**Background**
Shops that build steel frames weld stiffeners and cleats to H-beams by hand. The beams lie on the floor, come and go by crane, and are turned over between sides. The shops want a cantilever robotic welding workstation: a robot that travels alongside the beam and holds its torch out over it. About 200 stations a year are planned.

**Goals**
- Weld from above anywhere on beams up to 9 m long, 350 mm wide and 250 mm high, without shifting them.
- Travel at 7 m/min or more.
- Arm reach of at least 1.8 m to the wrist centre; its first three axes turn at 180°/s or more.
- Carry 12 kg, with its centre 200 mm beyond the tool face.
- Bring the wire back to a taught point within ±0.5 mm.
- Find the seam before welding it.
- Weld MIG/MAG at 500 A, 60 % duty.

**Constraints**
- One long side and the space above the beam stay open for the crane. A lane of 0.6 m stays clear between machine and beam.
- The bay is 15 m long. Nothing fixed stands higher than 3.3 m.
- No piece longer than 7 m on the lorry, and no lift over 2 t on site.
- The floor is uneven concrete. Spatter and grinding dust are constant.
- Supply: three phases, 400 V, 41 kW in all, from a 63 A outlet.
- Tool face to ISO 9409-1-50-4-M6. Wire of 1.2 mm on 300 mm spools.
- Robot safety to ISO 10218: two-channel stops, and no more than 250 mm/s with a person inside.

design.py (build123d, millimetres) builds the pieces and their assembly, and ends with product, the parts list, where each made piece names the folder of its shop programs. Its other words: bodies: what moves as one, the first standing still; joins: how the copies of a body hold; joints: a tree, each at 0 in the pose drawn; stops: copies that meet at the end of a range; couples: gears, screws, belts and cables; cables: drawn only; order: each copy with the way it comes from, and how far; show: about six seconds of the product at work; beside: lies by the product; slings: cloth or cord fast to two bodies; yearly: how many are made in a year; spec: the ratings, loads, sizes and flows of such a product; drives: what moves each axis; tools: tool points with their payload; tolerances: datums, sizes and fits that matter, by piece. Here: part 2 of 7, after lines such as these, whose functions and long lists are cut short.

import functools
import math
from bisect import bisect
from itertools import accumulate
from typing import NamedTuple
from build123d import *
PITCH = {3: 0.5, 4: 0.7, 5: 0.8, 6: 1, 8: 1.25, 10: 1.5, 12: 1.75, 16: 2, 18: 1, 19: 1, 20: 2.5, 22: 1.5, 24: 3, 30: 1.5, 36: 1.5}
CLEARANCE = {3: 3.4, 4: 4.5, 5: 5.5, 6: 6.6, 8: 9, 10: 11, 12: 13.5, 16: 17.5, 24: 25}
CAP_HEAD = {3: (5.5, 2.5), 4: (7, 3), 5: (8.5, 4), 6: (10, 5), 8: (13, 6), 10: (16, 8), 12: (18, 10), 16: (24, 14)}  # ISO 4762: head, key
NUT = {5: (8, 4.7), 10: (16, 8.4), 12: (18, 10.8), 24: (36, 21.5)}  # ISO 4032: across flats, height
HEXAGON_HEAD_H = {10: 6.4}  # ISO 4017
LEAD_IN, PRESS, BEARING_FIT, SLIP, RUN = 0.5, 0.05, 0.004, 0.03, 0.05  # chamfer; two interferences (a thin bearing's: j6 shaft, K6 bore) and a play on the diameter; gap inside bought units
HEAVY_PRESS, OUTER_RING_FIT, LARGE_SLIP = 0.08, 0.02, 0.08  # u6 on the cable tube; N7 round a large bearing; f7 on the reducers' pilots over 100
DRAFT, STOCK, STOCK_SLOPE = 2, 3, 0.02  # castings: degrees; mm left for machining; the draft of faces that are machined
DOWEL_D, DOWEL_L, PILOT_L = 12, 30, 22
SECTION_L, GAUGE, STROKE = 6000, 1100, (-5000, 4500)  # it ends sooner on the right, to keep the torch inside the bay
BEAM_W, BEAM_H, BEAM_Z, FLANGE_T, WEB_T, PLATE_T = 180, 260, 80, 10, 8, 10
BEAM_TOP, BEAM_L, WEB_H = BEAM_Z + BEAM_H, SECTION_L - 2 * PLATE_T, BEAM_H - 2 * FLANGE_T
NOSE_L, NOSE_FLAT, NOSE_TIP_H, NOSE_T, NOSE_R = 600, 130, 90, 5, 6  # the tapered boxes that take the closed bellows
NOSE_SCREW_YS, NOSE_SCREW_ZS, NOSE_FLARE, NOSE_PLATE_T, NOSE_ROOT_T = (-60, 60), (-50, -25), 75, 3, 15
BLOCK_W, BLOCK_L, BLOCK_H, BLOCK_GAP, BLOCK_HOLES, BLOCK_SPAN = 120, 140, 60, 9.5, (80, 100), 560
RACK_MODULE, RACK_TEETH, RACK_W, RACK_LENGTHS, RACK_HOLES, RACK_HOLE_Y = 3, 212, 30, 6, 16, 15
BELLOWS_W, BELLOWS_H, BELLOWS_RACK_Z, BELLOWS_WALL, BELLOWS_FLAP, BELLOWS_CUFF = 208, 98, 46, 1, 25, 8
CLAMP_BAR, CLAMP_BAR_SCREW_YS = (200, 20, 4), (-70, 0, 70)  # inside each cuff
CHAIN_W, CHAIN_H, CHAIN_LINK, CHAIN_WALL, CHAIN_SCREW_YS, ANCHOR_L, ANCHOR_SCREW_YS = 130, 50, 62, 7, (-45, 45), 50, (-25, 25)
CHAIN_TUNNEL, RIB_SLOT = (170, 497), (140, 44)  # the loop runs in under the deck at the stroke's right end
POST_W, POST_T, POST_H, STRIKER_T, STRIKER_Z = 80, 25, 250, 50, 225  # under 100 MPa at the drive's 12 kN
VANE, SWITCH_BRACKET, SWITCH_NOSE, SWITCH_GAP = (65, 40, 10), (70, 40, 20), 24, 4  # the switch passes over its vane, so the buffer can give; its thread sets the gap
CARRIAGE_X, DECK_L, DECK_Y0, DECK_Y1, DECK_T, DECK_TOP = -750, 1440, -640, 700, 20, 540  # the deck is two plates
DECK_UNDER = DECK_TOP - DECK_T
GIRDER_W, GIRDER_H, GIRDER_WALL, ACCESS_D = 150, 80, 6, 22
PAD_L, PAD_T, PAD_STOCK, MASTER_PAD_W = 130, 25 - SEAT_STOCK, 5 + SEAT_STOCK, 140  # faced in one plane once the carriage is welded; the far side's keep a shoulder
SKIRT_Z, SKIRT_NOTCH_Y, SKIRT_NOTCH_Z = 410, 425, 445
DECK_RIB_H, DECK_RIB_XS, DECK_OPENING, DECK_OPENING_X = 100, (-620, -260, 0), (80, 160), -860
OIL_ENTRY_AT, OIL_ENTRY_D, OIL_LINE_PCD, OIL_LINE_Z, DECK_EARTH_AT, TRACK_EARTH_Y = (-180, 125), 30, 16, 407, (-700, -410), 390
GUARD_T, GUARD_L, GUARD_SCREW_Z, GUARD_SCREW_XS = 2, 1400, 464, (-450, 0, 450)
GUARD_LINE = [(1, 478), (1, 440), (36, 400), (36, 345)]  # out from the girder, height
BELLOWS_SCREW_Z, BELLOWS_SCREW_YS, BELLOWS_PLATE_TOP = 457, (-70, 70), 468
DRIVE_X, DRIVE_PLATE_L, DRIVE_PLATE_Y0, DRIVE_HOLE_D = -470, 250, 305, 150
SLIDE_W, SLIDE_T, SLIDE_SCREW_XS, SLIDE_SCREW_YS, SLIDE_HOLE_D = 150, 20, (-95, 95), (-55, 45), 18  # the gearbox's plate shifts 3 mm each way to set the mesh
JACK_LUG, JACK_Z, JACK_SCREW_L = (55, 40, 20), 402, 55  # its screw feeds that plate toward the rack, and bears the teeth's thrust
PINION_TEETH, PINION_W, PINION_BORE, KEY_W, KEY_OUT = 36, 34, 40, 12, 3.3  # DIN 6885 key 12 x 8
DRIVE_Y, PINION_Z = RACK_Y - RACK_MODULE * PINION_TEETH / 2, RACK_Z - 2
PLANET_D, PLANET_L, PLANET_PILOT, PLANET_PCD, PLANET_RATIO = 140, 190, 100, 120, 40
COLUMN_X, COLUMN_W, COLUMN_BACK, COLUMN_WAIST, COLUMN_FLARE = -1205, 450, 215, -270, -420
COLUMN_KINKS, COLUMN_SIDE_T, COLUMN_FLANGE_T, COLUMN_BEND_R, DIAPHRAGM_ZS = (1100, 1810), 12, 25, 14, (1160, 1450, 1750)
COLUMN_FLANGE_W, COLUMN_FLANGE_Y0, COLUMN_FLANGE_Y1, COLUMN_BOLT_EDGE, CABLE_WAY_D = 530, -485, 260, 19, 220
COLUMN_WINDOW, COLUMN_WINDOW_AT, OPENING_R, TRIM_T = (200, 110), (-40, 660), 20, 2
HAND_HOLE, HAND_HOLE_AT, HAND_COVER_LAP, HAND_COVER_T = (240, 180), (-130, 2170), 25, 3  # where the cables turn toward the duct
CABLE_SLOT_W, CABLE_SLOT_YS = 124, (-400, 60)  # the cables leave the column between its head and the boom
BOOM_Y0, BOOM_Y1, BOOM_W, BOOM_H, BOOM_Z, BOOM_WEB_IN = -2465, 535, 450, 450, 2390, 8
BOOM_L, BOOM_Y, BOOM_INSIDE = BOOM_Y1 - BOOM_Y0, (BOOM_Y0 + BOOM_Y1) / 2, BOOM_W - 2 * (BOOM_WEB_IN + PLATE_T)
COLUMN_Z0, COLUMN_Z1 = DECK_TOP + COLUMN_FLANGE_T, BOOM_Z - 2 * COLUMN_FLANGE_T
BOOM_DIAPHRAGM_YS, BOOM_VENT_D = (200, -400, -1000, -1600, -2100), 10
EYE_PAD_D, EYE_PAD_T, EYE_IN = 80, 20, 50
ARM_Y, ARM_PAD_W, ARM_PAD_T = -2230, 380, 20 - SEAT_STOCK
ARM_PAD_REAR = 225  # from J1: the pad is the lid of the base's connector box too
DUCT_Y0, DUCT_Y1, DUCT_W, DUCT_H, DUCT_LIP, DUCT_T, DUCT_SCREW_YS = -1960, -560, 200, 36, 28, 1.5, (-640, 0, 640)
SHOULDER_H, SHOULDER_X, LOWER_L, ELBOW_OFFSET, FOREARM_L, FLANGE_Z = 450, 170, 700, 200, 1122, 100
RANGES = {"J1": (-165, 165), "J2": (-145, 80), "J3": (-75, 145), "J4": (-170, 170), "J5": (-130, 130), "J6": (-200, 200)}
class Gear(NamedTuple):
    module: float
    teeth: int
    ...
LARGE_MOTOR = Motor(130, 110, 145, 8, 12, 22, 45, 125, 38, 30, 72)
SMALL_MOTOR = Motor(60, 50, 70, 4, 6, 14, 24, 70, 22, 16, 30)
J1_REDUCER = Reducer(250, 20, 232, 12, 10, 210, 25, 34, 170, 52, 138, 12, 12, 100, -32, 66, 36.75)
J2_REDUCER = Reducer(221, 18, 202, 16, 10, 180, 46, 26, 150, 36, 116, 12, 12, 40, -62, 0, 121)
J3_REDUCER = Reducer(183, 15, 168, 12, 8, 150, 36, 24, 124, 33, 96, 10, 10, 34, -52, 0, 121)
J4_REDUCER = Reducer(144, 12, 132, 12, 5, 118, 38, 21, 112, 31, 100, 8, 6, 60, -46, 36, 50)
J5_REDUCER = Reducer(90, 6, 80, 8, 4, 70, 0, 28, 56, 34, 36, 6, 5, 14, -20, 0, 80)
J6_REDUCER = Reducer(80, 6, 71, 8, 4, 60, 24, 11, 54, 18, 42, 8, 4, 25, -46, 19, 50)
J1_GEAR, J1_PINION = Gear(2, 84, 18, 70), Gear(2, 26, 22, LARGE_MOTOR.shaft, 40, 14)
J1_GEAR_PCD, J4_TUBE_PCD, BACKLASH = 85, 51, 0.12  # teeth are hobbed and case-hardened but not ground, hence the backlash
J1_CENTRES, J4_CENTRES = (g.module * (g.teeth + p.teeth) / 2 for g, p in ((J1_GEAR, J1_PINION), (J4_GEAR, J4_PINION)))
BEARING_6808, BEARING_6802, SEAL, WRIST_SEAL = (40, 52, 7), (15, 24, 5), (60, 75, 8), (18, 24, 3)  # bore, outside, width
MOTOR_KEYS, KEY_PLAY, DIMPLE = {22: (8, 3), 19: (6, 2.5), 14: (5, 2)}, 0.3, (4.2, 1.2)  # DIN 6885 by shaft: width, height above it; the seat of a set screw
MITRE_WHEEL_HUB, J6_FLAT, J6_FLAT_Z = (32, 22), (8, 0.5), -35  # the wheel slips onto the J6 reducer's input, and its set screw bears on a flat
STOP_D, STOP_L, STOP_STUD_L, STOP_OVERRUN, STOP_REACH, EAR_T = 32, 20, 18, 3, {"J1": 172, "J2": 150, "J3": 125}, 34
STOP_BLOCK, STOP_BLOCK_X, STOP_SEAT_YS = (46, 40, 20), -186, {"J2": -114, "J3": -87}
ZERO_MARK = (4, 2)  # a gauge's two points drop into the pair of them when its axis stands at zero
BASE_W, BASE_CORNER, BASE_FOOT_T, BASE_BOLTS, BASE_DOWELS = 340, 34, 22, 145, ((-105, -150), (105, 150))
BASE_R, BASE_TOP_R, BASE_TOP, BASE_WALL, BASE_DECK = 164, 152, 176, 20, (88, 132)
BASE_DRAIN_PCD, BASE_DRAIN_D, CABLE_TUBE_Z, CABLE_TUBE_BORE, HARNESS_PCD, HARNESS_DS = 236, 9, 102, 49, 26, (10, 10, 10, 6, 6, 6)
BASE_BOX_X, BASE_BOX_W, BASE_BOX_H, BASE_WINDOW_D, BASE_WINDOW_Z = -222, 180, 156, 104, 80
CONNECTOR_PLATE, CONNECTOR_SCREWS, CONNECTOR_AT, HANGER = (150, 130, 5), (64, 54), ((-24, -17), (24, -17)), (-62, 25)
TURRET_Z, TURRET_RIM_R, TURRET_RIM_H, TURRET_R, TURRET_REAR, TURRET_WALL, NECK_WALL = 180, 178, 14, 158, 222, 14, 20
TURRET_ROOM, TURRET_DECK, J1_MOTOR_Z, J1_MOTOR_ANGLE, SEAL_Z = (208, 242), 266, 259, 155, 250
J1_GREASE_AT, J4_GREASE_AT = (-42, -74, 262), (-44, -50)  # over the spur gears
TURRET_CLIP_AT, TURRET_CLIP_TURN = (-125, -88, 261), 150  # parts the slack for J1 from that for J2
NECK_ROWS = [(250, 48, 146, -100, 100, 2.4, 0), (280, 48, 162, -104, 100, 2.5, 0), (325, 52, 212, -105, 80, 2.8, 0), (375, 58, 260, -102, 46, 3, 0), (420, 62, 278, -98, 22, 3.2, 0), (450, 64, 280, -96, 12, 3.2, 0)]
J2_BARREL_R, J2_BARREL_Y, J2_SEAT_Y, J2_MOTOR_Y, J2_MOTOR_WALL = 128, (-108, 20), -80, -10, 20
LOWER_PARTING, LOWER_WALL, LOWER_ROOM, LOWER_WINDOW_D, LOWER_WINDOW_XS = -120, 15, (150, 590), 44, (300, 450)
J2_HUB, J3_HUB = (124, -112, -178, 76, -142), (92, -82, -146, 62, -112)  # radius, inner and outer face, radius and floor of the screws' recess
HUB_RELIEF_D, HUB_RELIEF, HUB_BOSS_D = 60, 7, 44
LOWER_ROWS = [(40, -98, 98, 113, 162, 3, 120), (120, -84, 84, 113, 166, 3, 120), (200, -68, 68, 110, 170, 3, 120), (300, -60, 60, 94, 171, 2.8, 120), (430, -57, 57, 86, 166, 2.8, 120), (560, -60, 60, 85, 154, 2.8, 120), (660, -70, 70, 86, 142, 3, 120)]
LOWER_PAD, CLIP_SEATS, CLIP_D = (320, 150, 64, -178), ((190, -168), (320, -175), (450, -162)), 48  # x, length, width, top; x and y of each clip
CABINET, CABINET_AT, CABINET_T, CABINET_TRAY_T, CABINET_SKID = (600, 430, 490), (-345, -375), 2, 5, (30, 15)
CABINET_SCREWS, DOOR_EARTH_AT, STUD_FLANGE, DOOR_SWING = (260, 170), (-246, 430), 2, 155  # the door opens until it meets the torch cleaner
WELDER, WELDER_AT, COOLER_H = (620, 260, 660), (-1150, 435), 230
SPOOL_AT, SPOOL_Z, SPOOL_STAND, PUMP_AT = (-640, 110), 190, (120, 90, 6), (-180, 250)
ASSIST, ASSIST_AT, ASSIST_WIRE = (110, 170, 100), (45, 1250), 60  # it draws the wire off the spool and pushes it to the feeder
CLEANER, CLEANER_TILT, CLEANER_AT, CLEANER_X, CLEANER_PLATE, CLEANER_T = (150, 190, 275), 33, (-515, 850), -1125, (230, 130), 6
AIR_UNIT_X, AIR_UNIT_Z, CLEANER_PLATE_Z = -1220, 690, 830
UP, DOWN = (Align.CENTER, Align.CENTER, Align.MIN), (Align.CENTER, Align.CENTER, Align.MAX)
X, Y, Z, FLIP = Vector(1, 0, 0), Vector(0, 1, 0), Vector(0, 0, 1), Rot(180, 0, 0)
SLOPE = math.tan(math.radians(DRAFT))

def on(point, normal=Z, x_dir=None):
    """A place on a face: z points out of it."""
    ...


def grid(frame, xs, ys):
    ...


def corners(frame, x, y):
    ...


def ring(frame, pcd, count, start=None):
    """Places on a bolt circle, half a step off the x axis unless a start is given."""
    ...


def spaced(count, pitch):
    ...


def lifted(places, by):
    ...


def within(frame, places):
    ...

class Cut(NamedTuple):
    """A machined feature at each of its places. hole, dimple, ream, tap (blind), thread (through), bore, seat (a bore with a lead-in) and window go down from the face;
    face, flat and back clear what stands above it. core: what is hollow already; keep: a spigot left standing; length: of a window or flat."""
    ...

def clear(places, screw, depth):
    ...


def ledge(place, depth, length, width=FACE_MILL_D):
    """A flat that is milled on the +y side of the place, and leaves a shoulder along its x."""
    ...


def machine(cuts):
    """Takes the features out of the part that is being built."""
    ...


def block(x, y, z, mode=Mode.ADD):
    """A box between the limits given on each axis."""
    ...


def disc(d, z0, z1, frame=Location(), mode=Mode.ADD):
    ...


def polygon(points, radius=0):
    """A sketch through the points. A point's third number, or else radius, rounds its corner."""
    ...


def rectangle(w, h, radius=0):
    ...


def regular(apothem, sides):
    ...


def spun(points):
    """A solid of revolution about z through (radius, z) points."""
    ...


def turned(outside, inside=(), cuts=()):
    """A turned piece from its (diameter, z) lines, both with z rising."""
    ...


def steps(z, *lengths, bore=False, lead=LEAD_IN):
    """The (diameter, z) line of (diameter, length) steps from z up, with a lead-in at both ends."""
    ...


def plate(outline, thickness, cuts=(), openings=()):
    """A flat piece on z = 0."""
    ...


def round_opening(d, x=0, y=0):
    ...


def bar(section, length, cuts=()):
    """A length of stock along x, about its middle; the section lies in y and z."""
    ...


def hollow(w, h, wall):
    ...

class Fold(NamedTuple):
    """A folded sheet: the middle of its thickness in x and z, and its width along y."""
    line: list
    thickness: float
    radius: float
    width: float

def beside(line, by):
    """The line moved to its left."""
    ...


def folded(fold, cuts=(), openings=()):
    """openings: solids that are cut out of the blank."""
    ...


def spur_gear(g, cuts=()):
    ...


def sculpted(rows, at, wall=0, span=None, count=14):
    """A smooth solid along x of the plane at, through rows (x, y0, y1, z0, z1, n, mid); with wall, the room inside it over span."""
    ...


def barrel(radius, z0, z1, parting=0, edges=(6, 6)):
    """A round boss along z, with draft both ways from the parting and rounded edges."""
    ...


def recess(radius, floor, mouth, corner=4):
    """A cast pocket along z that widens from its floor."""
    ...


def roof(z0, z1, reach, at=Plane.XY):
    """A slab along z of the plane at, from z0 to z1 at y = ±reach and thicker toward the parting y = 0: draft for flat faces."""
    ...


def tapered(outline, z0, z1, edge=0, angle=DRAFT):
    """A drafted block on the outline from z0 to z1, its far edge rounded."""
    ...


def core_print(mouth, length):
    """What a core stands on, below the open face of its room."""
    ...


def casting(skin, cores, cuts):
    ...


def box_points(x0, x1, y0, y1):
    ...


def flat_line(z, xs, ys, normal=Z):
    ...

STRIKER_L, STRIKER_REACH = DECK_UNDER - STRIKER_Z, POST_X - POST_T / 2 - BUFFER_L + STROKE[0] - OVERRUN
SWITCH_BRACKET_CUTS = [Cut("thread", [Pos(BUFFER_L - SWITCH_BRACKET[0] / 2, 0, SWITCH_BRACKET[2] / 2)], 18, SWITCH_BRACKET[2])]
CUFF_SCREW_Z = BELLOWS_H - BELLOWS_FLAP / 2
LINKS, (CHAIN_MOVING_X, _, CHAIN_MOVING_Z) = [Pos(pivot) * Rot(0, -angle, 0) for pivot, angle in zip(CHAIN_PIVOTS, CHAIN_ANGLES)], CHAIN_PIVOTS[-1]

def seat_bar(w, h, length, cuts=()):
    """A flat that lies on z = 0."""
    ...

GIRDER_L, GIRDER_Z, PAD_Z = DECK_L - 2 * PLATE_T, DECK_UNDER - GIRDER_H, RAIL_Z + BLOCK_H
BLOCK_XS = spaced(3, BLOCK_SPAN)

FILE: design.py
BLOCK_SCREW_XS, BLOCK_SCREW_YS = [x + dx for x in BLOCK_XS for dx in spaced(2, BLOCK_HOLES[0])], spaced(2, BLOCK_HOLES[1])
GUARD_SCREWS = [on((x, -GIRDER_W / 2, GUARD_SCREW_Z - GIRDER_Z - GIRDER_H / 2), -Y) for x in GUARD_SCREW_XS]
GIRDER_CUTS = [Cut("hole", flat_line(GIRDER_H / 2, BLOCK_SCREW_XS, BLOCK_SCREW_YS), ACCESS_D, GIRDER_H), Cut("thread", GUARD_SCREWS, 6, GIRDER_WALL)]
PAD_CUTS = [clear(corners(Pos(0, 0, PAD_T), BLOCK_HOLES[0] / 2, BLOCK_HOLES[1] / 2), 12, PAD_T)]
PAD_FACING = ledge(Pos(0, MASTER_PAD_W / 2) * FLIP, PAD_STOCK, PAD_L, MASTER_PAD_W)
MASTER_PAD_FACING = ledge(Pos(0, BLOCK_W / 2) * FLIP, PAD_STOCK, PAD_L, MASTER_PAD_W)
SLIDE_SCREWS, PLANET_SCREWS, PLANET_SINK = grid(Location(), SLIDE_SCREW_XS, SLIDE_SCREW_YS), ring(FLIP, PLANET_PCD, 4), 11
DRIVE_PLATE_CUTS = [Cut("hole", lifted(SLIDE_SCREWS, PAD_T), SLIDE_HOLE_D, PAD_T)]
SLIDE_CUTS = [Cut("seat", [FLIP], PLANET_PILOT, SLIDE_T), clear(PLANET_SCREWS, 10, SLIDE_T), Cut("sink", PLANET_SCREWS, 18, PLANET_SINK), Cut("thread", [p * FLIP for p in SLIDE_SCREWS], 12, SLIDE_T)]
JACK_LUG_Z = GIRDER_Z - JACK_LUG[0] / 2
JACK_LUG_CUTS = [Cut("thread", [Pos(JACK_Z - JACK_LUG_Z, 0, JACK_LUG[2] / 2)], 10, JACK_LUG[2])]
DRIVE_PLATE_YS = DRIVE_PLATE_Y0 - DRIVE_Y, (GAUGE + BLOCK_W) / 2 - DRIVE_Y
SKIRT_CUTS = [Cut("thread", grid(Pos(0, BELLOWS_SCREW_Z, PLATE_T), [way * GAUGE / 2 + y for way in (-1, 1) for y in BELLOWS_SCREW_YS], [0]), 6, PLATE_T)]
BELLOWS_PLATE_CUTS = [clear(grid(Pos(0, BELLOWS_SCREW_Z, NOSE_PLATE_T), BELLOWS_SCREW_YS, [0]), 6, NOSE_PLATE_T), clear(grid(Pos(0, BEAM_TOP + 1, NOSE_PLATE_T), CLAMP_BAR_SCREW_YS, [CUFF_SCREW_Z]), 5, NOSE_PLATE_T)]
GUARD = Fold(GUARD_LINE, GUARD_T, 3, GUARD_L)
GUARD_CUTS = [clear([on((GUARD_T, y, GUARD_SCREW_Z), X) for y in GUARD_SCREW_XS], 6, GUARD_T)]
CHAIN_BRACKET_Z = CHAIN_MOVING_Z + CHAIN_H / 2 + NOSE_T / 2
CHAIN_BRACKET = Fold([(-10, DECK_UNDER), (-10, CHAIN_BRACKET_Z), (50, CHAIN_BRACKET_Z)], NOSE_T, NOSE_R, CHAIN_W)
CHAIN_BRACKET_CUTS = [clear(flat_line(CHAIN_BRACKET_Z + NOSE_T / 2, [CHAIN_LINK / 2], CHAIN_SCREW_YS), 6, NOSE_T)]
TRACK_PINION = Gear(RACK_MODULE, PINION_TEETH, PINION_W, PINION_BORE)
PINION_SHOULDER = PAD_Z - PINION_Z - PINION_W
PLANET_CUTS = [Cut("tap", ring(Location(), PLANET_PCD, 4), 10, 20), Cut("tap", ring(Pos(0, 0, -PLANET_L) * FLIP, LARGE_MOTOR.pcd, 4), LARGE_MOTOR.screw, 16)]
PLANET_OUTPUT_CUTS = [Cut("tap", [Pos(0, 0, PINION_SHOULDER + PINION_W - 1)], 12, 26)]
END_WASHER = steps(0, (50, 5)), steps(0, (CLEARANCE[12], 5), bore=True, lead=0)

COLUMN_FLANGE_L, COLUMN_FLANGE_Y = COLUMN_FLANGE_Y1 - COLUMN_FLANGE_Y0, (COLUMN_FLANGE_Y0 + COLUMN_FLANGE_Y1) / 2
BOLT_X, BOLT_Y = COLUMN_FLANGE_W / 2 - COLUMN_BOLT_EDGE, COLUMN_FLANGE_L / 2 - COLUMN_BOLT_EDGE
COLUMN_BOLTS = grid(Location(), (-BOLT_X, BOLT_X), spaced(5, BOLT_Y / 2)) + grid(Location(), spaced(2, 2 * BOLT_X / 3), (-BOLT_Y, BOLT_Y))
COLUMN_DOWELS = grid(Location(), (-BOLT_X, BOLT_X), [BOLT_Y / 4])
COLUMN_FOOT = Pos(COLUMN_X, COLUMN_FLANGE_Y, DECK_TOP)
WELDER_SCREWS = corners(Location(), WELDER[0] / 2 - 60, WELDER[1] / 2 + 12)
CABINET_FRAME, CABINET_FLOOR_SCREWS = Pos(*CABINET_AT, DECK_TOP + CABINET_SKID[1]), corners(Location(), *CABINET_SCREWS)
SPOOL_FRAME, SPOOL_SCREWS = Pos(*SPOOL_AT, DECK_TOP) * Rot(0, 0, -90), grid(Location(), [-60], (-35, 35))
PUMP_SCREWS, OIL_LINES = grid(Location(), [0], (-75, 75)), ring(Location(), OIL_LINE_PCD, 7)
DECK_XS = [CARRIAGE_X + x for x in spaced(2, DECK_L / 2)]
DECK_FEATURES = [Cut("thread", within(COLUMN_FOOT, COLUMN_BOLTS), 16, DECK_T), Cut("ream", within(COLUMN_FOOT, COLUMN_DOWELS), DOWEL_D, DECK_T),
                 Cut("hole", flat_line(DECK_TOP, [CARRIAGE_X + x for x in BLOCK_SCREW_XS], [way * GAUGE / 2 + y for way in (-1, 1) for y in BLOCK_SCREW_YS]), ACCESS_D, DECK_T),
                 Cut("hole", flat_line(DECK_TOP, [CHAIN_MOVING_X + CHAIN_LINK / 2], CHAIN_SCREW_YS) + within(Pos(DRIVE_X, DRIVE_Y, DECK_TOP), SLIDE_SCREWS), ACCESS_D, DECK_T),
                 Cut("hole", [Pos(*OIL_ENTRY_AT, DECK_TOP)], OIL_ENTRY_D, DECK_T), Cut("thread", [Pos(*DECK_EARTH_AT, DECK_TOP)], 5, DECK_T),
                 Cut("thread", [*within(Pos(*WELDER_AT, DECK_TOP), WELDER_SCREWS), *within(Pos(*CABINET_AT, DECK_TOP), CABINET_FLOOR_SCREWS), *within(SPOOL_FRAME, SPOOL_SCREWS), *within(Pos(*PUMP_AT, DECK_TOP), PUMP_SCREWS)], 8, DECK_T)]
COLUMN_DECK_CUTS, CABINET_DECK_CUTS = ([c._replace(places=here) for c in DECK_FEATURES if (here := [Pos(-x, 0, -DECK_UNDER) * p for p in c.places if abs(p.position.X - x) < DECK_L / 4])] for x in DECK_XS)


def make_column_deck():
    return plate(polygon(box_points(-DECK_L / 4, DECK_L / 4, DECK_Y0, DECK_Y1)), DECK_T, COLUMN_DECK_CUTS, [Pos(DECK_OPENING_X - DECK_XS[0], 0) * rectangle(*DECK_OPENING, OPENING_R)])


def make_cabinet_deck():
    return plate(polygon(box_points(-DECK_L / 4, DECK_L / 4, DECK_Y0, DECK_Y1)), DECK_T, CABINET_DECK_CUTS, [round_opening(DRIVE_HOLE_D, DRIVE_X - DECK_XS[1], DRIVE_Y)])


def make_girder():
    return bar(hollow(GIRDER_W, GIRDER_H, GIRDER_WALL), GIRDER_L, GIRDER_CUTS)


def make_block_pad():
    return plate(rectangle(PAD_L, BLOCK_W), PAD_T, PAD_CUTS)


def make_master_pad():
    """Its shoulder takes the datum side of a guide block."""
    with BuildPart() as pad:
        add(Pos(0, 0, -PAD_STOCK) * plate(rectangle(PAD_L, MASTER_PAD_W), PAD_T + PAD_STOCK))
        machine([MASTER_PAD_FACING, *PAD_CUTS])
    return pad.part


def drive_plate(thickness, cuts=()):
    return plate(polygon(box_points(-DRIVE_PLATE_L / 2, DRIVE_PLATE_L / 2, *DRIVE_PLATE_YS)), thickness, cuts, [round_opening(DRIVE_HOLE_D - 2)])


def make_drive_plate():
    return drive_plate(PAD_T, DRIVE_PLATE_CUTS)


def make_gearbox_slide():
    return seat_bar(SLIDE_W, SLIDE_T, DRIVE_PLATE_L, SLIDE_CUTS)


def make_jack_lug():
    return bar(rectangle(*JACK_LUG[1:]), JACK_LUG[0], JACK_LUG_CUTS)


def make_skirt(tunnel=()):
    side = [*tunnel, (SKIRT_NOTCH_Y, SKIRT_Z), (SKIRT_NOTCH_Y, SKIRT_NOTCH_Z, 6), (-DECK_Y0, SKIRT_NOTCH_Z), (-DECK_Y0, DECK_UNDER)]
    return plate(polygon(side + [(-p[0], *p[1:]) for p in side[::-1]]), PLATE_T, SKIRT_CUTS)


def make_chain_skirt():
    width, top = CHAIN_TUNNEL
    return make_skirt([(width / 2, top, 10), (width / 2, SKIRT_Z)])


def make_deck_rib():
    return plate(rectangle(GAUGE - GIRDER_W, DECK_RIB_H), PLATE_T, openings=[Pos(0, round(CHAIN_MOVING_Z) - DECK_UNDER + DECK_RIB_H / 2) * rectangle(*RIB_SLOT, 15)])


def make_striker():
    return bar(rectangle(POST_W, STRIKER_T), STRIKER_L)


def make_switch_bracket():
    return bar(rectangle(*SWITCH_BRACKET[1:]), SWITCH_BRACKET[0], SWITCH_BRACKET_CUTS)


def make_overtravel_switch():
    """With its lock nut against the bracket."""
    return turned(steps(-SWITCH_BRACKET[2] - 15, (18, SWITCH_BRACKET[2] + 15), (24, 4), (18, SWITCH_NOSE - 4)))


def make_chain_bracket():
    return folded(CHAIN_BRACKET, CHAIN_BRACKET_CUTS)


def make_side_guard():
    return folded(GUARD, GUARD_CUTS)


def make_bellows_plate():
    w, inner, z = BELLOWS_W / 2, BELLOWS_W / 2 - BELLOWS_FLAP, BEAM_TOP + 1 + BELLOWS_RACK_Z
    return plate(polygon([(-w, z), (-inner, z), (-inner, z + 20, 4), (inner, z + 20, 4), (inner, z), (w, z), (w, BELLOWS_PLATE_TOP, 4), (-w, BELLOWS_PLATE_TOP, 4)]), NOSE_PLATE_T, BELLOWS_PLATE_CUTS)


def keyway(bore, width, out, z0, z1, mode=Mode.SUBTRACT):
    """A DIN 6885 key or its way, on +x."""
    block((0, bore / 2 + out), (-width / 2, width / 2), (z0, z1), mode)


def make_track_pinion():
    with BuildPart() as pinion:
        add(spur_gear(TRACK_PINION))
        keyway(PINION_BORE, KEY_W, KEY_OUT, 0, PINION_W)
    return pinion.part


def make_end_washer():
    return turned(*END_WASHER)


def make_planetary_case():
    """Output face on z = 0, motor adapter at the back."""
    with BuildPart() as case:
        disc(PLANET_D, -PLANET_L, 0)
        disc(PLANET_PILOT - SLIP, 0, 8)
        extrude(Pos(0, 0, -PLANET_L) * rectangle(LARGE_MOTOR.frame, LARGE_MOTOR.frame, 12), amount=45)
        add(turned([(d + 2 * RUN, z) for d, z in steps(-PLANET_L, (LARGE_MOTOR.pilot, 7), (40, 53), (115, PLANET_L - 80), (50, 28), lead=0)]), mode=Mode.SUBTRACT)
        machine(PLANET_CUTS)
    return case.part


def make_planetary_output():
    with BuildPart() as shaft:
        add(turned(steps(-PLANET_L + 70, (115, PLANET_L - 90 - RUN), (50, 20 + RUN + PINION_SHOULDER), (PINION_BORE - SLIP, PINION_W - 1)), cuts=PLANET_OUTPUT_CUTS))
        block((10, PINION_BORE / 2 + KEY_OUT - KEY_PLAY), spaced(2, KEY_W), (PINION_SHOULDER + 2, PINION_SHOULDER + PINION_W - 3))
    return shaft.part


def make_planetary_input():
    with BuildPart() as sun:
        add(turned(steps(-PLANET_L + 8, (40, 52 + RUN), (48, 10 - 2 * RUN))))
        motor_socket(LARGE_MOTOR, -PLANET_L)
    return sun.part


# ================================================================ column and boom
FLARE_ANGLE = math.atan2(COLUMN_WAIST - COLUMN_FLARE, COLUMN_KINKS[0] - COLUMN_Z0)
COLUMN_LINE = [(COLUMN_FLARE, COLUMN_Z0), *[(COLUMN_WAIST, z) for z in COLUMN_KINKS], (COLUMN_FLARE, COLUMN_Z1)]
COLUMN_INSIDE, FRONT_SHORT = COLUMN_W - 2 * COLUMN_SIDE_T, PLATE_T * math.tan(FLARE_ANGLE)
FRONT_LINE = beside(COLUMN_LINE, -PLATE_T / 2)
FRONT_ENDS = [tuple(Vector(a) + (Vector(b) - Vector(a)).normalized() * FRONT_SHORT)[:2] for a, b in (FRONT_LINE[:2], FRONT_LINE[:1:-1])]
COLUMN_FRONT, COLUMN_FRONT_AT = Fold([FRONT_ENDS[0], *FRONT_LINE[1:3], FRONT_ENDS[1]], PLATE_T, COLUMN_BEND_R, COLUMN_INSIDE), Pos(COLUMN_X, 0, 0) * Rot(0, 0, 90)


def on_flare(x, z):
    return on((x, COLUMN_FLARE + (z - COLUMN_Z0) * math.tan(FLARE_ANGLE), z), (0, -math.cos(FLARE_ANGLE), math.sin(FLARE_ANGLE)))


CLEANER_BASE, AIR_UNIT_AT = on_flare(CLEANER_X, CLEANER_PLATE_Z), on_flare(AIR_UNIT_X, AIR_UNIT_Z)
CLEANER_BASE_SCREWS, AIR_UNIT_SCREWS = corners(Location(), CLEANER_PLATE[0] / 2 - 15, CLEANER_PLATE[1] / 2 - 20), grid(Location(), (-62, 62), [0])
COLUMN_FRONT_CUTS = [Cut("thread", within(COLUMN_FRONT_AT.inverse() * frame, places), d, PLATE_T) for frame, places, d in ((CLEANER_BASE, CLEANER_BASE_SCREWS, 8), (AIR_UNIT_AT, AIR_UNIT_SCREWS, 6))]
FLANGE_DOWEL_CUT = Cut("ream", lifted(COLUMN_DOWELS, COLUMN_FLANGE_T), DOWEL_D, COLUMN_FLANGE_T)
COLUMN_FLANGE_CUTS = [clear(lifted(COLUMN_BOLTS, COLUMN_FLANGE_T), 16, COLUMN_FLANGE_T), FLANGE_DOWEL_CUT]
BOOM_FLANGE_CUTS = [Cut("thread", lifted(COLUMN_BOLTS, COLUMN_FLANGE_T), 16, COLUMN_FLANGE_T), FLANGE_DOWEL_CUT]
HAND_COVER_SCREWS = grid(Location(), spaced(3, (HAND_HOLE[0] + HAND_COVER_LAP) / 2), spaced(2, HAND_HOLE[1] + HAND_COVER_LAP))
ASSIST_SCREWS = corners(Location(), ASSIST[0] / 2 + 10, ASSIST[1] / 2 - 20)
CABLE_SIDE_CUTS = [Cut("thread", within(Pos(*HAND_HOLE_AT, COLUMN_SIDE_T), HAND_COVER_SCREWS) + within(Pos(*ASSIST_AT, COLUMN_SIDE_T), ASSIST_SCREWS), 6, COLUMN_SIDE_T)]
HAND_COVER_CUTS = [clear(lifted(HAND_COVER_SCREWS, HAND_COVER_T), 6, HAND_COVER_T)]
BOOM_FRAME, BOOM_WEB_H, BOOM_WEB_L = Pos(COLUMN_X, BOOM_Y, BOOM_Z) * Rot(0, 0, 90), BOOM_H - 2 * PLATE_T, BOOM_L - 2 * (PLATE_T + BOOM_WEB_IN)
DUCT_Y, DUCT_SCREW_XS = (DUCT_Y0 + DUCT_Y1) / 2, spaced(2, DUCT_W + DUCT_LIP + 4)
BOOM_BOTTOM_CUTS = [Cut("hole", [Pos(DUCT_Y - BOOM_Y, 0, PLATE_T / 2)], BOOM_VENT_D, PLATE_T),
                    Cut("thread", flat_line(-PLATE_T / 2, [DUCT_Y - BOOM_Y + y for y in DUCT_SCREW_YS], DUCT_SCREW_XS, -Z), 6, PLATE_T)]
EYES = corners(Location(), BOOM_L / 2 - EYE_IN - PLATE_T, BOOM_W / 2 - EYE_IN)
BOOM_TOP_CUTS = [Cut("hole", lifted(EYES, PLATE_T / 2), ACCESS_D, PLATE_T)]
EYE_PAD = steps(0, (EYE_PAD_D, EYE_PAD_T), lead=1), steps(0, (20, EYE_PAD_T), bore=True, lead=0)
BASE_SCREWS, BASE_PINS = corners(Location(), BASE_BOLTS, BASE_BOLTS), [Pos(*p) for p in BASE_DOWELS]
ARM_PAD_CUTS = [Cut("thread", lifted(BASE_SCREWS, ARM_PAD_T), 16, ARM_PAD_T), Cut("ream", lifted(BASE_PINS, ARM_PAD_T), DOWEL_D, ARM_PAD_T)]
DUCT_SIDE = [(DUCT_W / 2, -DUCT_H), (DUCT_W / 2, -DUCT_T / 2), (DUCT_W / 2 + DUCT_LIP, -DUCT_T / 2)]
DUCT = Fold([(-x, z) for x, z in DUCT_SIDE[::-1]] + DUCT_SIDE, DUCT_T, 2, DUCT_Y1 - DUCT_Y0)
DUCT_CUTS = [clear(flat_line(-DUCT_T, DUCT_SCREW_XS, DUCT_SCREW_YS, -Z), 6, DUCT_T)]


def make_column_side():
    return plate(polygon([*COLUMN_LINE, (COLUMN_BACK, COLUMN_Z1), (COLUMN_BACK, COLUMN_Z0)]), COLUMN_SIDE_T)

def make_column_cable_side():
    with BuildPart() as side:
        add(make_column_side())
        for at, size in ((COLUMN_WINDOW_AT, COLUMN_WINDOW), (HAND_HOLE_AT, HAND_HOLE)):
            extrude(Pos(*at) * rectangle(*size, OPENING_R), amount=COLUMN_SIDE_T, mode=Mode.SUBTRACT)
        machine(CABLE_SIDE_CUTS)
    return side.part


def make_hand_hole_cover():
    return plate(rectangle(*[v + 2 * HAND_COVER_LAP for v in HAND_HOLE], 10), HAND_COVER_T, HAND_COVER_CUTS)


def make_column_front():
    return folded(COLUMN_FRONT, COLUMN_FRONT_CUTS)


def make_column_back():
    return plate(rectangle(COLUMN_INSIDE, COLUMN_Z1 - COLUMN_Z0), PLATE_T)


def make_column_diaphragm():
    return plate(rectangle(COLUMN_INSIDE, COLUMN_BACK - COLUMN_WAIST - 2 * PLATE_T), PLATE_T, openings=[round_opening(CABLE_WAY_D + 60)])


def make_column_flange():
    return plate(rectangle(COLUMN_FLANGE_W, COLUMN_FLANGE_L, 8), COLUMN_FLANGE_T, COLUMN_FLANGE_CUTS, [round_opening(CABLE_WAY_D)])


def cable_slot(y0):
    return Pos(0, -COLUMN_FLANGE_Y) * polygon(box_points(*spaced(2, CABLE_SLOT_W), y0, CABLE_SLOT_YS[1]), OPENING_R)


def make_head_flange():
    return plate(rectangle(COLUMN_FLANGE_W, COLUMN_FLANGE_L, 8), COLUMN_FLANGE_T, COLUMN_FLANGE_CUTS, [cable_slot(CABLE_SLOT_YS[0])])


def make_boom_flange():
    """Its slot is open toward the duct."""
    return plate(rectangle(COLUMN_FLANGE_W, COLUMN_FLANGE_L, 8), COLUMN_FLANGE_T, BOOM_FLANGE_CUTS, [cable_slot(COLUMN_FLANGE_Y0 - 2 * OPENING_R)])


def make_boom_bottom():
    return bar(rectangle(BOOM_W, PLATE_T), BOOM_L, BOOM_BOTTOM_CUTS)


def make_boom_top():
    return bar(rectangle(BOOM_W, PLATE_T), BOOM_L, BOOM_TOP_CUTS)


def make_boom_web():
    return bar(rectangle(PLATE_T, BOOM_WEB_H), BOOM_WEB_L)


def make_boom_diaphragm():
    return plate(rectangle(BOOM_INSIDE, BOOM_WEB_H), PLATE_T, openings=[round_opening(CABLE_WAY_D + 60)])


def make_boom_end():
    return plate(rectangle(BOOM_INSIDE + 2 * PLATE_T, BOOM_WEB_H), PLATE_T)


def make_eye_pad():
    return turned(*EYE_PAD)


def make_lifting_eye():
    """DIN 580 M20."""
    with BuildPart() as eye:
        add(spun([(0, -30), (8.5, -30), (10, -28.5), (10, 0), (20, 0), (20, 6), (4.5, 14), (0, 14)]))
        with Locations(Location((0, 0, 38), (90, 0, 0))):
            Torus(28, 8)
    return eye.part


def arm_pad_outline():
    return polygon(box_points(-ARM_PAD_REAR, ARM_PAD_W / 2, *spaced(2, ARM_PAD_W)))


def make_arm_pad():
    return plate(arm_pad_outline(), ARM_PAD_T, ARM_PAD_CUTS)


def edge_trim(size, wall):
    """A rubber channel round an opening in a wall that lies below z = 0."""
    grown = lambda by: rectangle(size[0] + 2 * by, size[1] + 2 * by, OPENING_R + by)
    with BuildPart() as trim:
        for by, z, height in ((3, 0, TRIM_T), (0, -wall, wall), (3, -wall - TRIM_T, TRIM_T)):
            extrude(Pos(0, 0, z) * grown(by), amount=height, dir=Z)
        extrude(grown(-TRIM_T), amount=2 * wall, both=True, mode=Mode.SUBTRACT)
    return trim.part


def make_deck_trim():
    return edge_trim(DECK_OPENING, DECK_T)


def make_window_trim():
    return edge_trim(COLUMN_WINDOW, COLUMN_SIDE_T)


def grommet(d, wall, holes):
    """For a hole of d in a wall that lies below z = 0. holes: (diameter, x, y) of each cable that it grips."""
    cuts = [Cut("hole", [Pos(x, y, TRIM_T)], bore, wall + 2 * TRIM_T) for bore, x, y in holes]
    return turned(steps(-wall - TRIM_T, (d + 4, TRIM_T), (d, wall), (d + 4, TRIM_T)), cuts=cuts)


def make_oil_line_grommet():
    return grommet(OIL_ENTRY_D, DECK_T, [(4, p.position.X, p.position.Y) for p in OIL_LINES])


def make_cable_duct():
    return folded(DUCT, DUCT_CUTS)


# ================================================================ standard parts
@functools.cache
def cap_screw(d, length):
    """ISO 4762."""
    head, key = CAP_HEAD[d]
    with BuildPart() as screw:
        add(spun([(0, -length), (d / 2 - 0.4, -length), (d / 2, 0.4 - length), (d / 2, 0), (head / 2, 0), (head / 2, 0.9 * d), (head / 2 - 0.1 * d, d), (0, d)]))
        extrude(Pos(0, 0, d) * regular(key / 2, 6), amount=-0.55 * d, mode=Mode.SUBTRACT)
    return screw.part


def set_screw(d, length):
    """ISO 4026."""
    with BuildPart() as screw:
        add(turned(steps(-length, (d, length), lead=0.4)))
        extrude(regular(d / 4, 6), amount=-d / 2, mode=Mode.SUBTRACT)
    return screw.part


def hexagon_nut(d):
    """ISO 4032."""
    with BuildPart() as nut:
        extrude(regular(NUT[d][0] / 2, 6), amount=NUT[d][1])
        disc(d, 0, NUT[d][1], mode=Mode.SUBTRACT)
    return nut.part


def hexagon_bolt(d, length):
    """ISO 4017, threaded up to its head."""
    with BuildPart() as bolt:
        add(spun([(0, -length), (d / 2 - LEAD_IN, -length), (d / 2, LEAD_IN - length), (d / 2, 0), (0, 0)]))
        extrude(regular(NUT[d][0] / 2, 6), amount=HEXAGON_HEAD_H[d])
    return bolt.part


def dowel(d, length):
    return turned(steps(0, (d, length)))


def bearing_ring(sizes, outer):
    """One ring of a ball bearing; the balls ride with the outer one."""
    bore, od, width = sizes
    race = bore + 0.31 * (od - bore)
    if not outer:
        return turned(steps(0, (race, 0.3 * width), (race - 0.8, 0.4 * width), (race, 0.3 * width), lead=0), steps(0, (bore, width), bore=True, lead=0))
    shield, gap = od - 0.31 * (od - bore), 2 * RUN
    return turned(steps(0, (od, width), lead=0.3), steps(0, (shield, 0.4), (race + gap, 0.3 * width - 0.4 + RUN), (race - 0.8 + gap, 0.4 * width - gap), (race + gap, 0.3 * width - 0.4 + RUN), (shield, 0.4), bore=True, lead=0))


def motor_keyway(m, z0, z1):
    width, out = MOTOR_KEYS[m.shaft]
    keyway(m.shaft, width, out + KEY_PLAY, z0, z1)


def motor_socket(m, face):
    """The keyed bore that takes the shaft of a motor whose flange lies at z = face."""
    disc(m.shaft, face, face + m.shaft_l + 1, mode=Mode.SUBTRACT)
    motor_keyway(m, face, face + m.shaft_l + 1)


def motor_section(m):
    """The frame, its corners cleared for the screws."""
    a, b = m.frame / 2, m.pcd / 2 / math.sqrt(2) - CAP_HEAD[m.screw][0] / 2 - 1
    quarter = [(a, b - 2), (b, b), (b - 2, a)]
    return polygon([(x * c - y * s, x * s + y * c) for c, s in ((1, 0), (0, 1), (-1, 0), (0, -1)) for x, y in quarter])


def motor_stator(m):
    with BuildPart() as stator:
        extrude(motor_section(m), amount=-m.stator_l)
        extrude(rectangle(m.frame, m.frame, round(m.frame / 11)), amount=-m.flange)
        disc(m.pilot - SLIP, 0, round(m.frame / 25))
        disc(m.shaft + 3 + 2 * RUN, -m.stator_l, m.flange, mode=Mode.SUBTRACT)
        disc(m.rotor + 1, 1.5 * m.flange - m.stator_l - RUN, RUN - 1.8 * m.flange, mode=Mode.SUBTRACT)
        machine([clear(ring(Location(), m.pcd, 4), m.screw, m.flange)])
    return stator.part


def motor_rotor(m):
    with BuildPart() as rotor:
        disc(m.shaft, 0, m.shaft_l)
        disc(m.shaft + 3, -m.stator_l - m.brake_l - 6, 1)
        disc(m.rotor, 1.5 * m.flange - m.stator_l, -1.8 * m.flange)
        keyway(m.shaft, *MOTOR_KEYS[m.shaft], min(14, m.shaft_l / 3), m.shaft_l - 2, Mode.ADD)
    return rotor.part


def motor_brake(m):
    with BuildPart() as brake:
        extrude(Pos(0, 0, -m.stator_l) * motor_section(m), amount=-m.brake_l)
        disc(m.shaft + 4, -m.stator_l, -m.stator_l - m.brake_l, mode=Mode.SUBTRACT)
    return brake.part


def motor_plug(m):
    """Where the cable enters, along -x: one keyed plug for power, brake and encoder; the small motor has a flying lead instead, which passes the fork's window with it."""
    return Vector(m.frame * (0.38 if m is SMALL_MOTOR else 0.5), 0, -m.stator_l - m.brake_l - m.encoder_l / 2)


def motor_encoder(m):
    z = -m.stator_l - m.brake_l
    with BuildPart() as encoder:
        disc(0.68 * m.frame, z, z - m.encoder_l)
        fillet(encoder.faces().sort_by(Axis.Z)[0].edges(), m.encoder_l / 5)
        block((0, motor_plug(m).X), spaced(2, m.frame / 4), (z, z - 0.8 * m.encoder_l))
        disc(m.shaft + 4, z, z - 7, mode=Mode.SUBTRACT)
    return encoder.part


def pilot(d):
    """A spigot that slips into a seat of that diameter."""
    return d - (LARGE_SLIP if d > 100 else SLIP)


def carrier_z(r):
    return r.out_z - 2 * r.out_screw - round(3 * PITCH[r.out_screw]) - 4


def carrier_line(r):
    rim = (r.front - carrier_z(r)) / 2
    return steps(carrier_z(r), ((r.body + r.out_d) / 2, rim), (pilot(r.out_d), r.out_z - carrier_z(r) - rim), lead=0)


def output_cuts(r):
    return [Cut("tap", ring(Pos(0, 0, r.out_z), r.out_pcd, r.out_count), r.out_screw, 2 * r.out_screw)]


def input_cuts(r):
    """The hollow inputs of J1 and J4 take a gear or a tube on their ends; that of J6 has a flat."""
    if r is J6_REDUCER:
        return [Cut("face", [on((r.in_d / 2 - J6_FLAT[1], 0, J6_FLAT_Z), X)], J6_FLAT[0], 1)]
    pcd, d = {J1_REDUCER: (J1_GEAR_PCD, 5), J4_REDUCER: (J4_TUBE_PCD, 4)}.get(r, (0, 0))
    return [Cut("tap", ring(Pos(0, 0, r.in_z) * FLIP, pcd, 6), d, 3 * d)] if pcd else []


def reducer_case(r):
    with BuildPart() as case:
        add(turned(steps(-r.back, (pilot(r.body), r.back + r.front))))
        disc(r.od, 0, r.flange)
        (rim_d, z0), (_, z1) = carrier_line(r)[:2]
        for d, a, b in ((rim_d, z0, z1), (r.out_d, z0, r.out_z), (r.in_d, r.in_z, z0), (r.in_d + 8, z0 - 5, z0)):
            disc(d + 2 * RUN, a - RUN, b + RUN, mode=Mode.SUBTRACT)
        machine([clear(ring(Pos(0, 0, r.flange), r.pcd, r.count), r.screw, r.flange)])
    return case.part


def reducer_output(r):
    return turned(carrier_line(r), r.bore and [(r.bore, carrier_z(r)), (r.bore, r.out_z)], output_cuts(r))


def reducer_input(r, motor=None, face=0):
    with BuildPart() as shaft:
        disc(r.in_d, r.in_z, carrier_z(r) - 5)
        disc(r.in_d + 8, carrier_z(r) - 5, carrier_z(r) - RUN)
        if r is J1_REDUCER:
            disc(J1_GEAR.bore - SLIP, r.in_z - 6, r.in_z)
        if r is J5_REDUCER:
            keyway(r.in_d, *MOTOR_KEYS[r.in_d], r.in_z + 2, -4, Mode.ADD)
        if r.bore:
            disc(r.bore, r.in_z - 6, r.out_z, mode=Mode.SUBTRACT)
        if motor:
            motor_socket(motor, face)
        machine(input_cuts(r))
    return shaft.part


# ================================================================ arm
SIDE = Plane((0, 0, 0), x_dir=X, z_dir=-Y)  # z toward the lower arm's side


def side(x, y, z):
    return on((x, y, z), -Y)


def housing_cuts(r, m, at, lip, motor_face, wall):
    """A barrel that takes a reducer from one side and its motor from the other; at is the reducer's seat, and motor_face how far behind it the motor's lies."""
    back = at * Pos(0, 0, -motor_face) * FLIP
    return [Cut("face", [at], r.od + 2, STOCK + 1, r.body - 2 * STOCK), Cut("seat", [at], r.body, PILOT_L + 3, r.body - 2 * STOCK), Cut("tap", ring(at, r.pcd, r.count), r.screw, 2 * r.screw + 1),
            Cut("face", [back], round(1.36 * m.frame), 14, m.pilot - 2 * STOCK), Cut("seat", [back], m.pilot, wall + 1, m.pilot - 2 * STOCK), Cut("thread", ring(back, m.pcd, 4), m.screw, wall)]


def housing_core(r, m, at, lip, motor_face, wall):
    """The stepped bore as cast, relieved behind the pilot, with a print at each end."""
    neck, bore, relief, mouth = m.pilot / 2 - STOCK, r.body / 2 - STOCK, r.body / 2 + 2, r.od / 2 + 3
    return at * spun([(0, -motor_face - 40), (neck - 2, -motor_face - 40), (neck, -motor_face - 11), (neck, wall - motor_face), (relief, wall - motor_face, 3), (relief, -PILOT_L - 3), (bore, -PILOT_L),
                      (bore, STOCK), (mouth, STOCK, 2), (mouth, lip), (mouth - 2, lip + 25), (0, lip + 25)])


def zero_marks(*marks):
    """Dimples drilled through a jig that lies in the piece's machined seat. marks: a point of the surface, and its normal."""
    return [Cut("dimple", [on(at, normal) * Pos(0, 0, 1) for at, normal in marks], ZERO_MARK[0], ZERO_MARK[1] + 1)]


def stop_ears(joint, angles, z0, z1):
    """Two ribs cast on a barrel along z; the joint's buffer, which swings counter-clockwise from the first angle to the second, meets them near z1."""
    reach, near = STOP_REACH[joint], STOP_D / 2 - SLOPE * (z1 - 6)
    outlines = [Rot(0, 0, angle + way * STOP_OVERRUN) * polygon(box_points(reach - 55, reach + 14, way * near, way * (near + EAR_T)), 8) for angle, way in zip(angles, (-1, 1))]
    return [tapered(outline, 0, z, 3) for outline in outlines for z in (z0, z1)]


def make_stop_buffer():
    return turned(steps(-STOP_STUD_L, (16, STOP_STUD_L), (STOP_D, STOP_L), lead=1))


# Base
STOP_BLOCK_AT, STOP_BLOCK_SCREWS, STOP_BLOCK_SINK = Pos(STOP_BLOCK_X, 0, BASE_BOX_H), flat_line(STOP_BLOCK[2], (-11, 11), [0]), 11
STOP_BLOCK_CUTS = [clear(STOP_BLOCK_SCREWS, 10, STOP_BLOCK[2]), Cut("sink", STOP_BLOCK_SCREWS, 18, STOP_BLOCK_SINK)]
BASE_MARKS = zero_marks(((0, BASE_TOP_R + 0.5, BASE_TOP - 10), Y))
J1_OUTPUT_Z = TURRET_Z - J1_REDUCER.out_z
BASE_UNDER, BASE_REAR = on((0, 0, BASE_DECK[0]), -Z), on((BASE_BOX_X, 0, BASE_WINDOW_Z), -X, -Y)
BASE_DRAINS = [Cut("hole", ring(Pos(0, 0, BASE_DECK[1] + STOCK), BASE_DRAIN_PCD, 4), BASE_DRAIN_D, BASE_DECK[1] - BASE_DECK[0] + 2 * STOCK)]
CONNECTOR_PLATE_SCREWS = corners(Location(), *CONNECTOR_SCREWS)
BASE_CUTS = [Cut("flat", [FLIP * Pos(-30, 0)], BASE_W + 20, STOCK, length=BASE_W + 200), Cut("face", [BASE_UNDER], J1_REDUCER.out_pcd + 30, STOCK), Cut("ream", [p * FLIP for p in BASE_PINS], DOWEL_D, BASE_FOOT_T + STOCK),
             Cut("face", [Pos(0, 0, BASE_DECK[1])], J1_REDUCER.out_d + 30, STOCK), Cut("seat", [Pos(0, 0, BASE_DECK[1])], J1_REDUCER.out_d, BASE_DECK[1] - J1_OUTPUT_Z), Cut("seat", [Pos(0, 0, J1_OUTPUT_Z)], SEAL[0], J1_OUTPUT_Z - CABLE_TUBE_Z + 1),
             Cut("bore", [BASE_UNDER], SEAL[0] + 10, CABLE_TUBE_Z - BASE_DECK[0]),
             clear(ring(BASE_UNDER, J1_REDUCER.out_pcd, J1_REDUCER.out_count), J1_REDUCER.out_screw, J1_OUTPUT_Z - BASE_DECK[0]), clear([p * FLIP for p in BASE_SCREWS], 16, BASE_FOOT_T + STOCK), Cut("face", lifted(BASE_SCREWS, BASE_FOOT_T), 30, STOCK),
             Cut("flat", [BASE_REAR], BASE_BOX_H + 30, 10, length=BASE_BOX_W + 140), Cut("seat", [BASE_REAR], BASE_WINDOW_D, BASE_WALL + 6), Cut("tap", within(BASE_REAR, CONNECTOR_PLATE_SCREWS), 5, 8),
             Cut("thread", [BASE_REAR * Pos(*HANGER)], 6, BASE_WALL + 6), Cut("thread", within(STOP_BLOCK_AT, lifted(STOP_BLOCK_SCREWS, -STOP_BLOCK[2])), 10, BASE_WALL)]


@functools.cache
def base_skin():
    foot, w = BASE_FOOT_T + STOCK, BASE_BOX_W / 2
    with BuildPart() as skin:
        add(tapered(rectangle(BASE_W, BASE_W, BASE_CORNER), -STOCK, foot, 3))
        add(spun([(0, 0), (BASE_R + 3, 0), (BASE_R + 3, foot), (BASE_R - 4, foot + 22, 20), (BASE_TOP_R, BASE_TOP, 4), (0, BASE_TOP)]))
        add(tapered(polygon(box_points(BASE_BOX_X - 5.5, -100, -w, w), 20), -STOCK, BASE_BOX_H, 10, 1.2))
        add(recess(BASE_TOP_R - BASE_WALL - 3, BASE_DECK[1] + STOCK, BASE_TOP + 1, 6), mode=Mode.SUBTRACT)
    return skin.part


@functools.cache
def base_cores():
    """The room under the deck and the connector box, both open below, on one print."""
    w, t = BASE_BOX_W / 2, BASE_WALL
    with BuildPart() as room:
        add(recess(BASE_TOP_R - t, BASE_DECK[0] - STOCK, -STOCK, 8))
        add(tapered(polygon(box_points(BASE_BOX_X + t - 4, -BASE_TOP_R + 4, t - w, w - t), 14), -STOCK, BASE_BOX_H - t, 6))
        add(tapered(polygon(box_points(BASE_BOX_X + 40, -100, -55, 55), 10), -STOCK, 80, 6))
        add(core_print(room.faces().sort_by(Axis.Z)[0], 30))
    return (room.part,)


def make_arm_base():
    return casting(base_skin(), base_cores(), BASE_DRAINS + BASE_CUTS + BASE_MARKS)


def make_stop_block():
    """The turret's buffer meets one side or the other."""
    return seat_bar(*STOP_BLOCK[1:], STOP_BLOCK[0], STOP_BLOCK_CUTS)


# Turret
J1_AT, J2_AT = Pos(0, 0, TURRET_Z) * FLIP, side(SHOULDER_X, J2_SEAT_Y, SHOULDER_H)
J1_MOTOR_AT = Rot(0, 0, J1_MOTOR_ANGLE) * Pos(J1_CENTRES, 0, J1_MOTOR_Z)
J2_HOUSING = J2_REDUCER, LARGE_MOTOR, J2_AT, J2_SEAT_Y - J2_BARREL_Y[0], J2_MOTOR_Y - J2_SEAT_Y, J2_MOTOR_WALL
UPRIGHT = Plane((0, 0, 0), x_dir=Z, z_dir=Y)
J1_STOP_AT, TURRET_CLIP = J1_AT * Pos(STOP_REACH["J1"], 0), Pos(TURRET_CLIP_AT) * Rot(0, 0, TURRET_CLIP_TURN)
TURRET_MARKS = zero_marks(((0, TURRET_RIM_R, TURRET_Z + 6), Y), ((SHOULDER_X + J2_BARREL_R - 3.5, J2_BARREL_Y[0] + 10, SHOULDER_H), X))
TURRET_CUTS = [Cut("flat", [J1_AT * Pos(-20, 0)], 2 * TURRET_RIM_R + 20, 6, length=2 * TURRET_REAR + 110), Cut("seat", [J1_AT], J1_REDUCER.body, TURRET_ROOM[0] - TURRET_Z + 1, J1_REDUCER.body - 2 * STOCK),
               Cut("tap", ring(J1_AT, J1_REDUCER.pcd, J1_REDUCER.count), J1_REDUCER.screw, 18), Cut("seat", [Pos(0, 0, TURRET_ROOM[1]) * FLIP], SEAL[1], SEAL_Z - TURRET_ROOM[1]), Cut("bore", [Pos(0, 0, SEAL_Z) * FLIP], SEAL[0] + 4, TURRET_DECK - SEAL_Z + 1),
               Cut("face", [J1_MOTOR_AT], round(1.36 * LARGE_MOTOR.frame), TURRET_DECK - J1_MOTOR_Z), Cut("seat", [J1_MOTOR_AT], LARGE_MOTOR.pilot, J1_MOTOR_Z - TURRET_ROOM[1]), Cut("thread", ring(J1_MOTOR_AT, LARGE_MOTOR.pcd, 4), LARGE_MOTOR.screw, J1_MOTOR_Z - TURRET_ROOM[1]),
               Cut("face", [Pos(J1_GREASE_AT)], 20, 5), Cut("thread", [Pos(J1_GREASE_AT)], 10, J1_GREASE_AT[2] - TURRET_ROOM[1]), *housing_cuts(*J2_HOUSING),
               Cut("tap", [J1_STOP_AT], 16, STOP_STUD_L + 2), Cut("face", [TURRET_CLIP], 24, 5), Cut("tap", [TURRET_CLIP], 6, 11)]


def turret_plan(inset):
    """Round in front, drawn out at the back for the J1 motor."""
    with BuildSketch() as plan:
        with BuildLine():
            CenterArc((0, 0), TURRET_R - inset, -90, 180)
            add(Edge.make_ellipse(TURRET_REAR - inset, TURRET_R - inset, start_angle=90, end_angle=270))
        make_face()
    return plan.sketch


@functools.cache
def turret_skin():
    with BuildPart() as skin:
        extrude(Pos(0, 0, TURRET_Z - 8) * turret_plan(0), amount=TURRET_DECK - TURRET_Z + 9, dir=Z)
        fillet(skin.faces().sort_by(Axis.Z)[-1].edges(), 9)
        add(spun([(0, TURRET_Z - 8), (TURRET_RIM_R, TURRET_Z - 8), (TURRET_RIM_R, TURRET_Z + TURRET_RIM_H, 4), (TURRET_R - 8, TURRET_Z + TURRET_RIM_H + 10), (0, TURRET_Z + TURRET_RIM_H + 10)]))
        add(Pos(STOP_REACH["J1"], 0, TURRET_Z) * spun([(0, -8), (19, -8), (19, 36, 17), (0, 36)]))  # for the stop buffer's stud
        add(roof(TURRET_Z - 2, TURRET_DECK - 4, TURRET_RIM_R + 5), mode=Mode.INTERSECT)
        add(sculpted(NECK_ROWS, UPRIGHT))
        add(side(SHOULDER_X, 0, SHOULDER_H) * barrel(J2_BARREL_R, -J2_BARREL_Y[1], -J2_BARREL_Y[0], edges=(14, 4)))
        add([side(SHOULDER_X, 0, SHOULDER_H) * ear for ear in stop_ears("J2", [90 + end for end in RANGES["J2"]], -6, -J2_BARREL_Y[0] - 4)])
        add(side(SHOULDER_X, 0, SHOULDER_H) * recess(93, -1, -120), mode=Mode.SUBTRACT)
    return skin.part


@functools.cache
def turret_cores():
    """The gear room with the hollow of the neck, and the J2 bore."""
    with BuildPart() as room:
        add(sculpted(NECK_ROWS, UPRIGHT, NECK_WALL, (NECK_ROWS[0][0] - 12, 340), 8))
        disc(2 * J2_BARREL_R - 12, -200, 200, side(SHOULDER_X, 0, SHOULDER_H), Mode.SUBTRACT)
        extrude(Pos(0, 0, TURRET_ROOM[0]) * turret_plan(TURRET_WALL), amount=TURRET_ROOM[1] - TURRET_ROOM[0], dir=Z)
        disc(J1_REDUCER.body - 2 * STOCK, TURRET_Z - 90, TURRET_ROOM[0])
    return room.part, housing_core(*J2_HOUSING)


def make_turret():
    return casting(turret_skin(), turret_cores(), TURRET_CUTS + TURRET_MARKS)


# Lower arm
def cast_floor(floor):
    """The y of a hub's recess as cast: it ends short of the parting."""
    return min(floor - STOCK, LOWER_PARTING - 1)


def hub_cuts(x, hub, r):
    radius, inner, outer, room, floor = hub
    face, seat = on((x, inner, 0), Y), side(x, floor, 0)
    return [Cut("face", [face], 2 * radius + 4, STOCK, HUB_RELIEF_D - 4), Cut("seat", [face], r.out_d, 4, HUB_RELIEF_D - 4), clear(ring(face * Pos(0, 0, -4), r.out_pcd, r.out_count), r.out_screw, inner - floor - 4),
            Cut("face", [seat], 2 * room - 8, floor - cast_floor(floor), keep=HUB_BOSS_D)]


GREASE_PORTS = [Cut("thread", [side(x, cast_floor(floor), 0)], 10, inner - HUB_RELIEF - cast_floor(floor)) for x, (_, inner, _, _, floor) in ((0, J2_HUB), (LOWER_L, J3_HUB))]
CLIP_AT = [side(x, y, 0) for x, y in CLIP_SEATS]
LOWER_STOPS = [on((STOP_REACH["J2"], STOP_SEAT_YS["J2"], 0), Y), on((LOWER_L - STOP_REACH["J3"], STOP_SEAT_YS["J3"], 0), Y)]
LOWER_CUTS = [*hub_cuts(0, J2_HUB, J2_REDUCER), *hub_cuts(LOWER_L, J3_HUB, J3_REDUCER), Cut("face", CLIP_AT, 24, 5), Cut("thread", CLIP_AT, 6, LOWER_WALL + 8),
              Cut("face", LOWER_STOPS, STOP_D + 4, 4), Cut("tap", LOWER_STOPS, 16, STOP_STUD_L + 2)]
LOWER_MARKS = zero_marks(((0, J2_HUB[1] - 10, -J2_HUB[0]), -Z), ((LOWER_L, J3_HUB[1] - 10, J3_HUB[0] - 1), Z))


@functools.cache
def lower_arm_skin():
    x, length, width, top = LOWER_PAD
    with BuildPart() as skin:
        add(sculpted(LOWER_ROWS, SIDE, count=18))
        add(SIDE * tapered(Pos(x, 0) * rectangle(length, width, 18), 150, -top, 6, 8))
        for x, (radius, inner, outer, room, floor) in ((0, J2_HUB), (LOWER_L, J3_HUB)):
            add(side(x, 0, 0) * barrel(radius, -inner - STOCK, -outer, -LOWER_PARTING, (2, 14)))
            add(side(x, 0, 0) * recess(room, -cast_floor(floor), 200), mode=Mode.SUBTRACT)
            add(side(x, 0, 0) * recess(HUB_RELIEF_D / 2 - 2, HUB_RELIEF - inner, 70), mode=Mode.SUBTRACT)
    return skin.part


@functools.cache
def lower_arm_cores():
    """The hollow; its two prints leave the windows that the harness goes through."""
    with BuildPart() as room:
        add(sculpted(LOWER_ROWS, SIDE, LOWER_WALL, LOWER_ROOM, 12))
        for seat in LOWER_STOPS:  # bosses for the buffers' studs
            disc(STOP_D + 4, -STOP_STUD_L - 15, 0, seat, Mode.SUBTRACT)
        for x in LOWER_WINDOW_XS:
            with Locations(side(x, -45, 0)):
                Cone(LOWER_WINDOW_D / 2 - 2, LOWER_WINDOW_D / 2 + 1, 80, align=UP)
    return (room.part,)
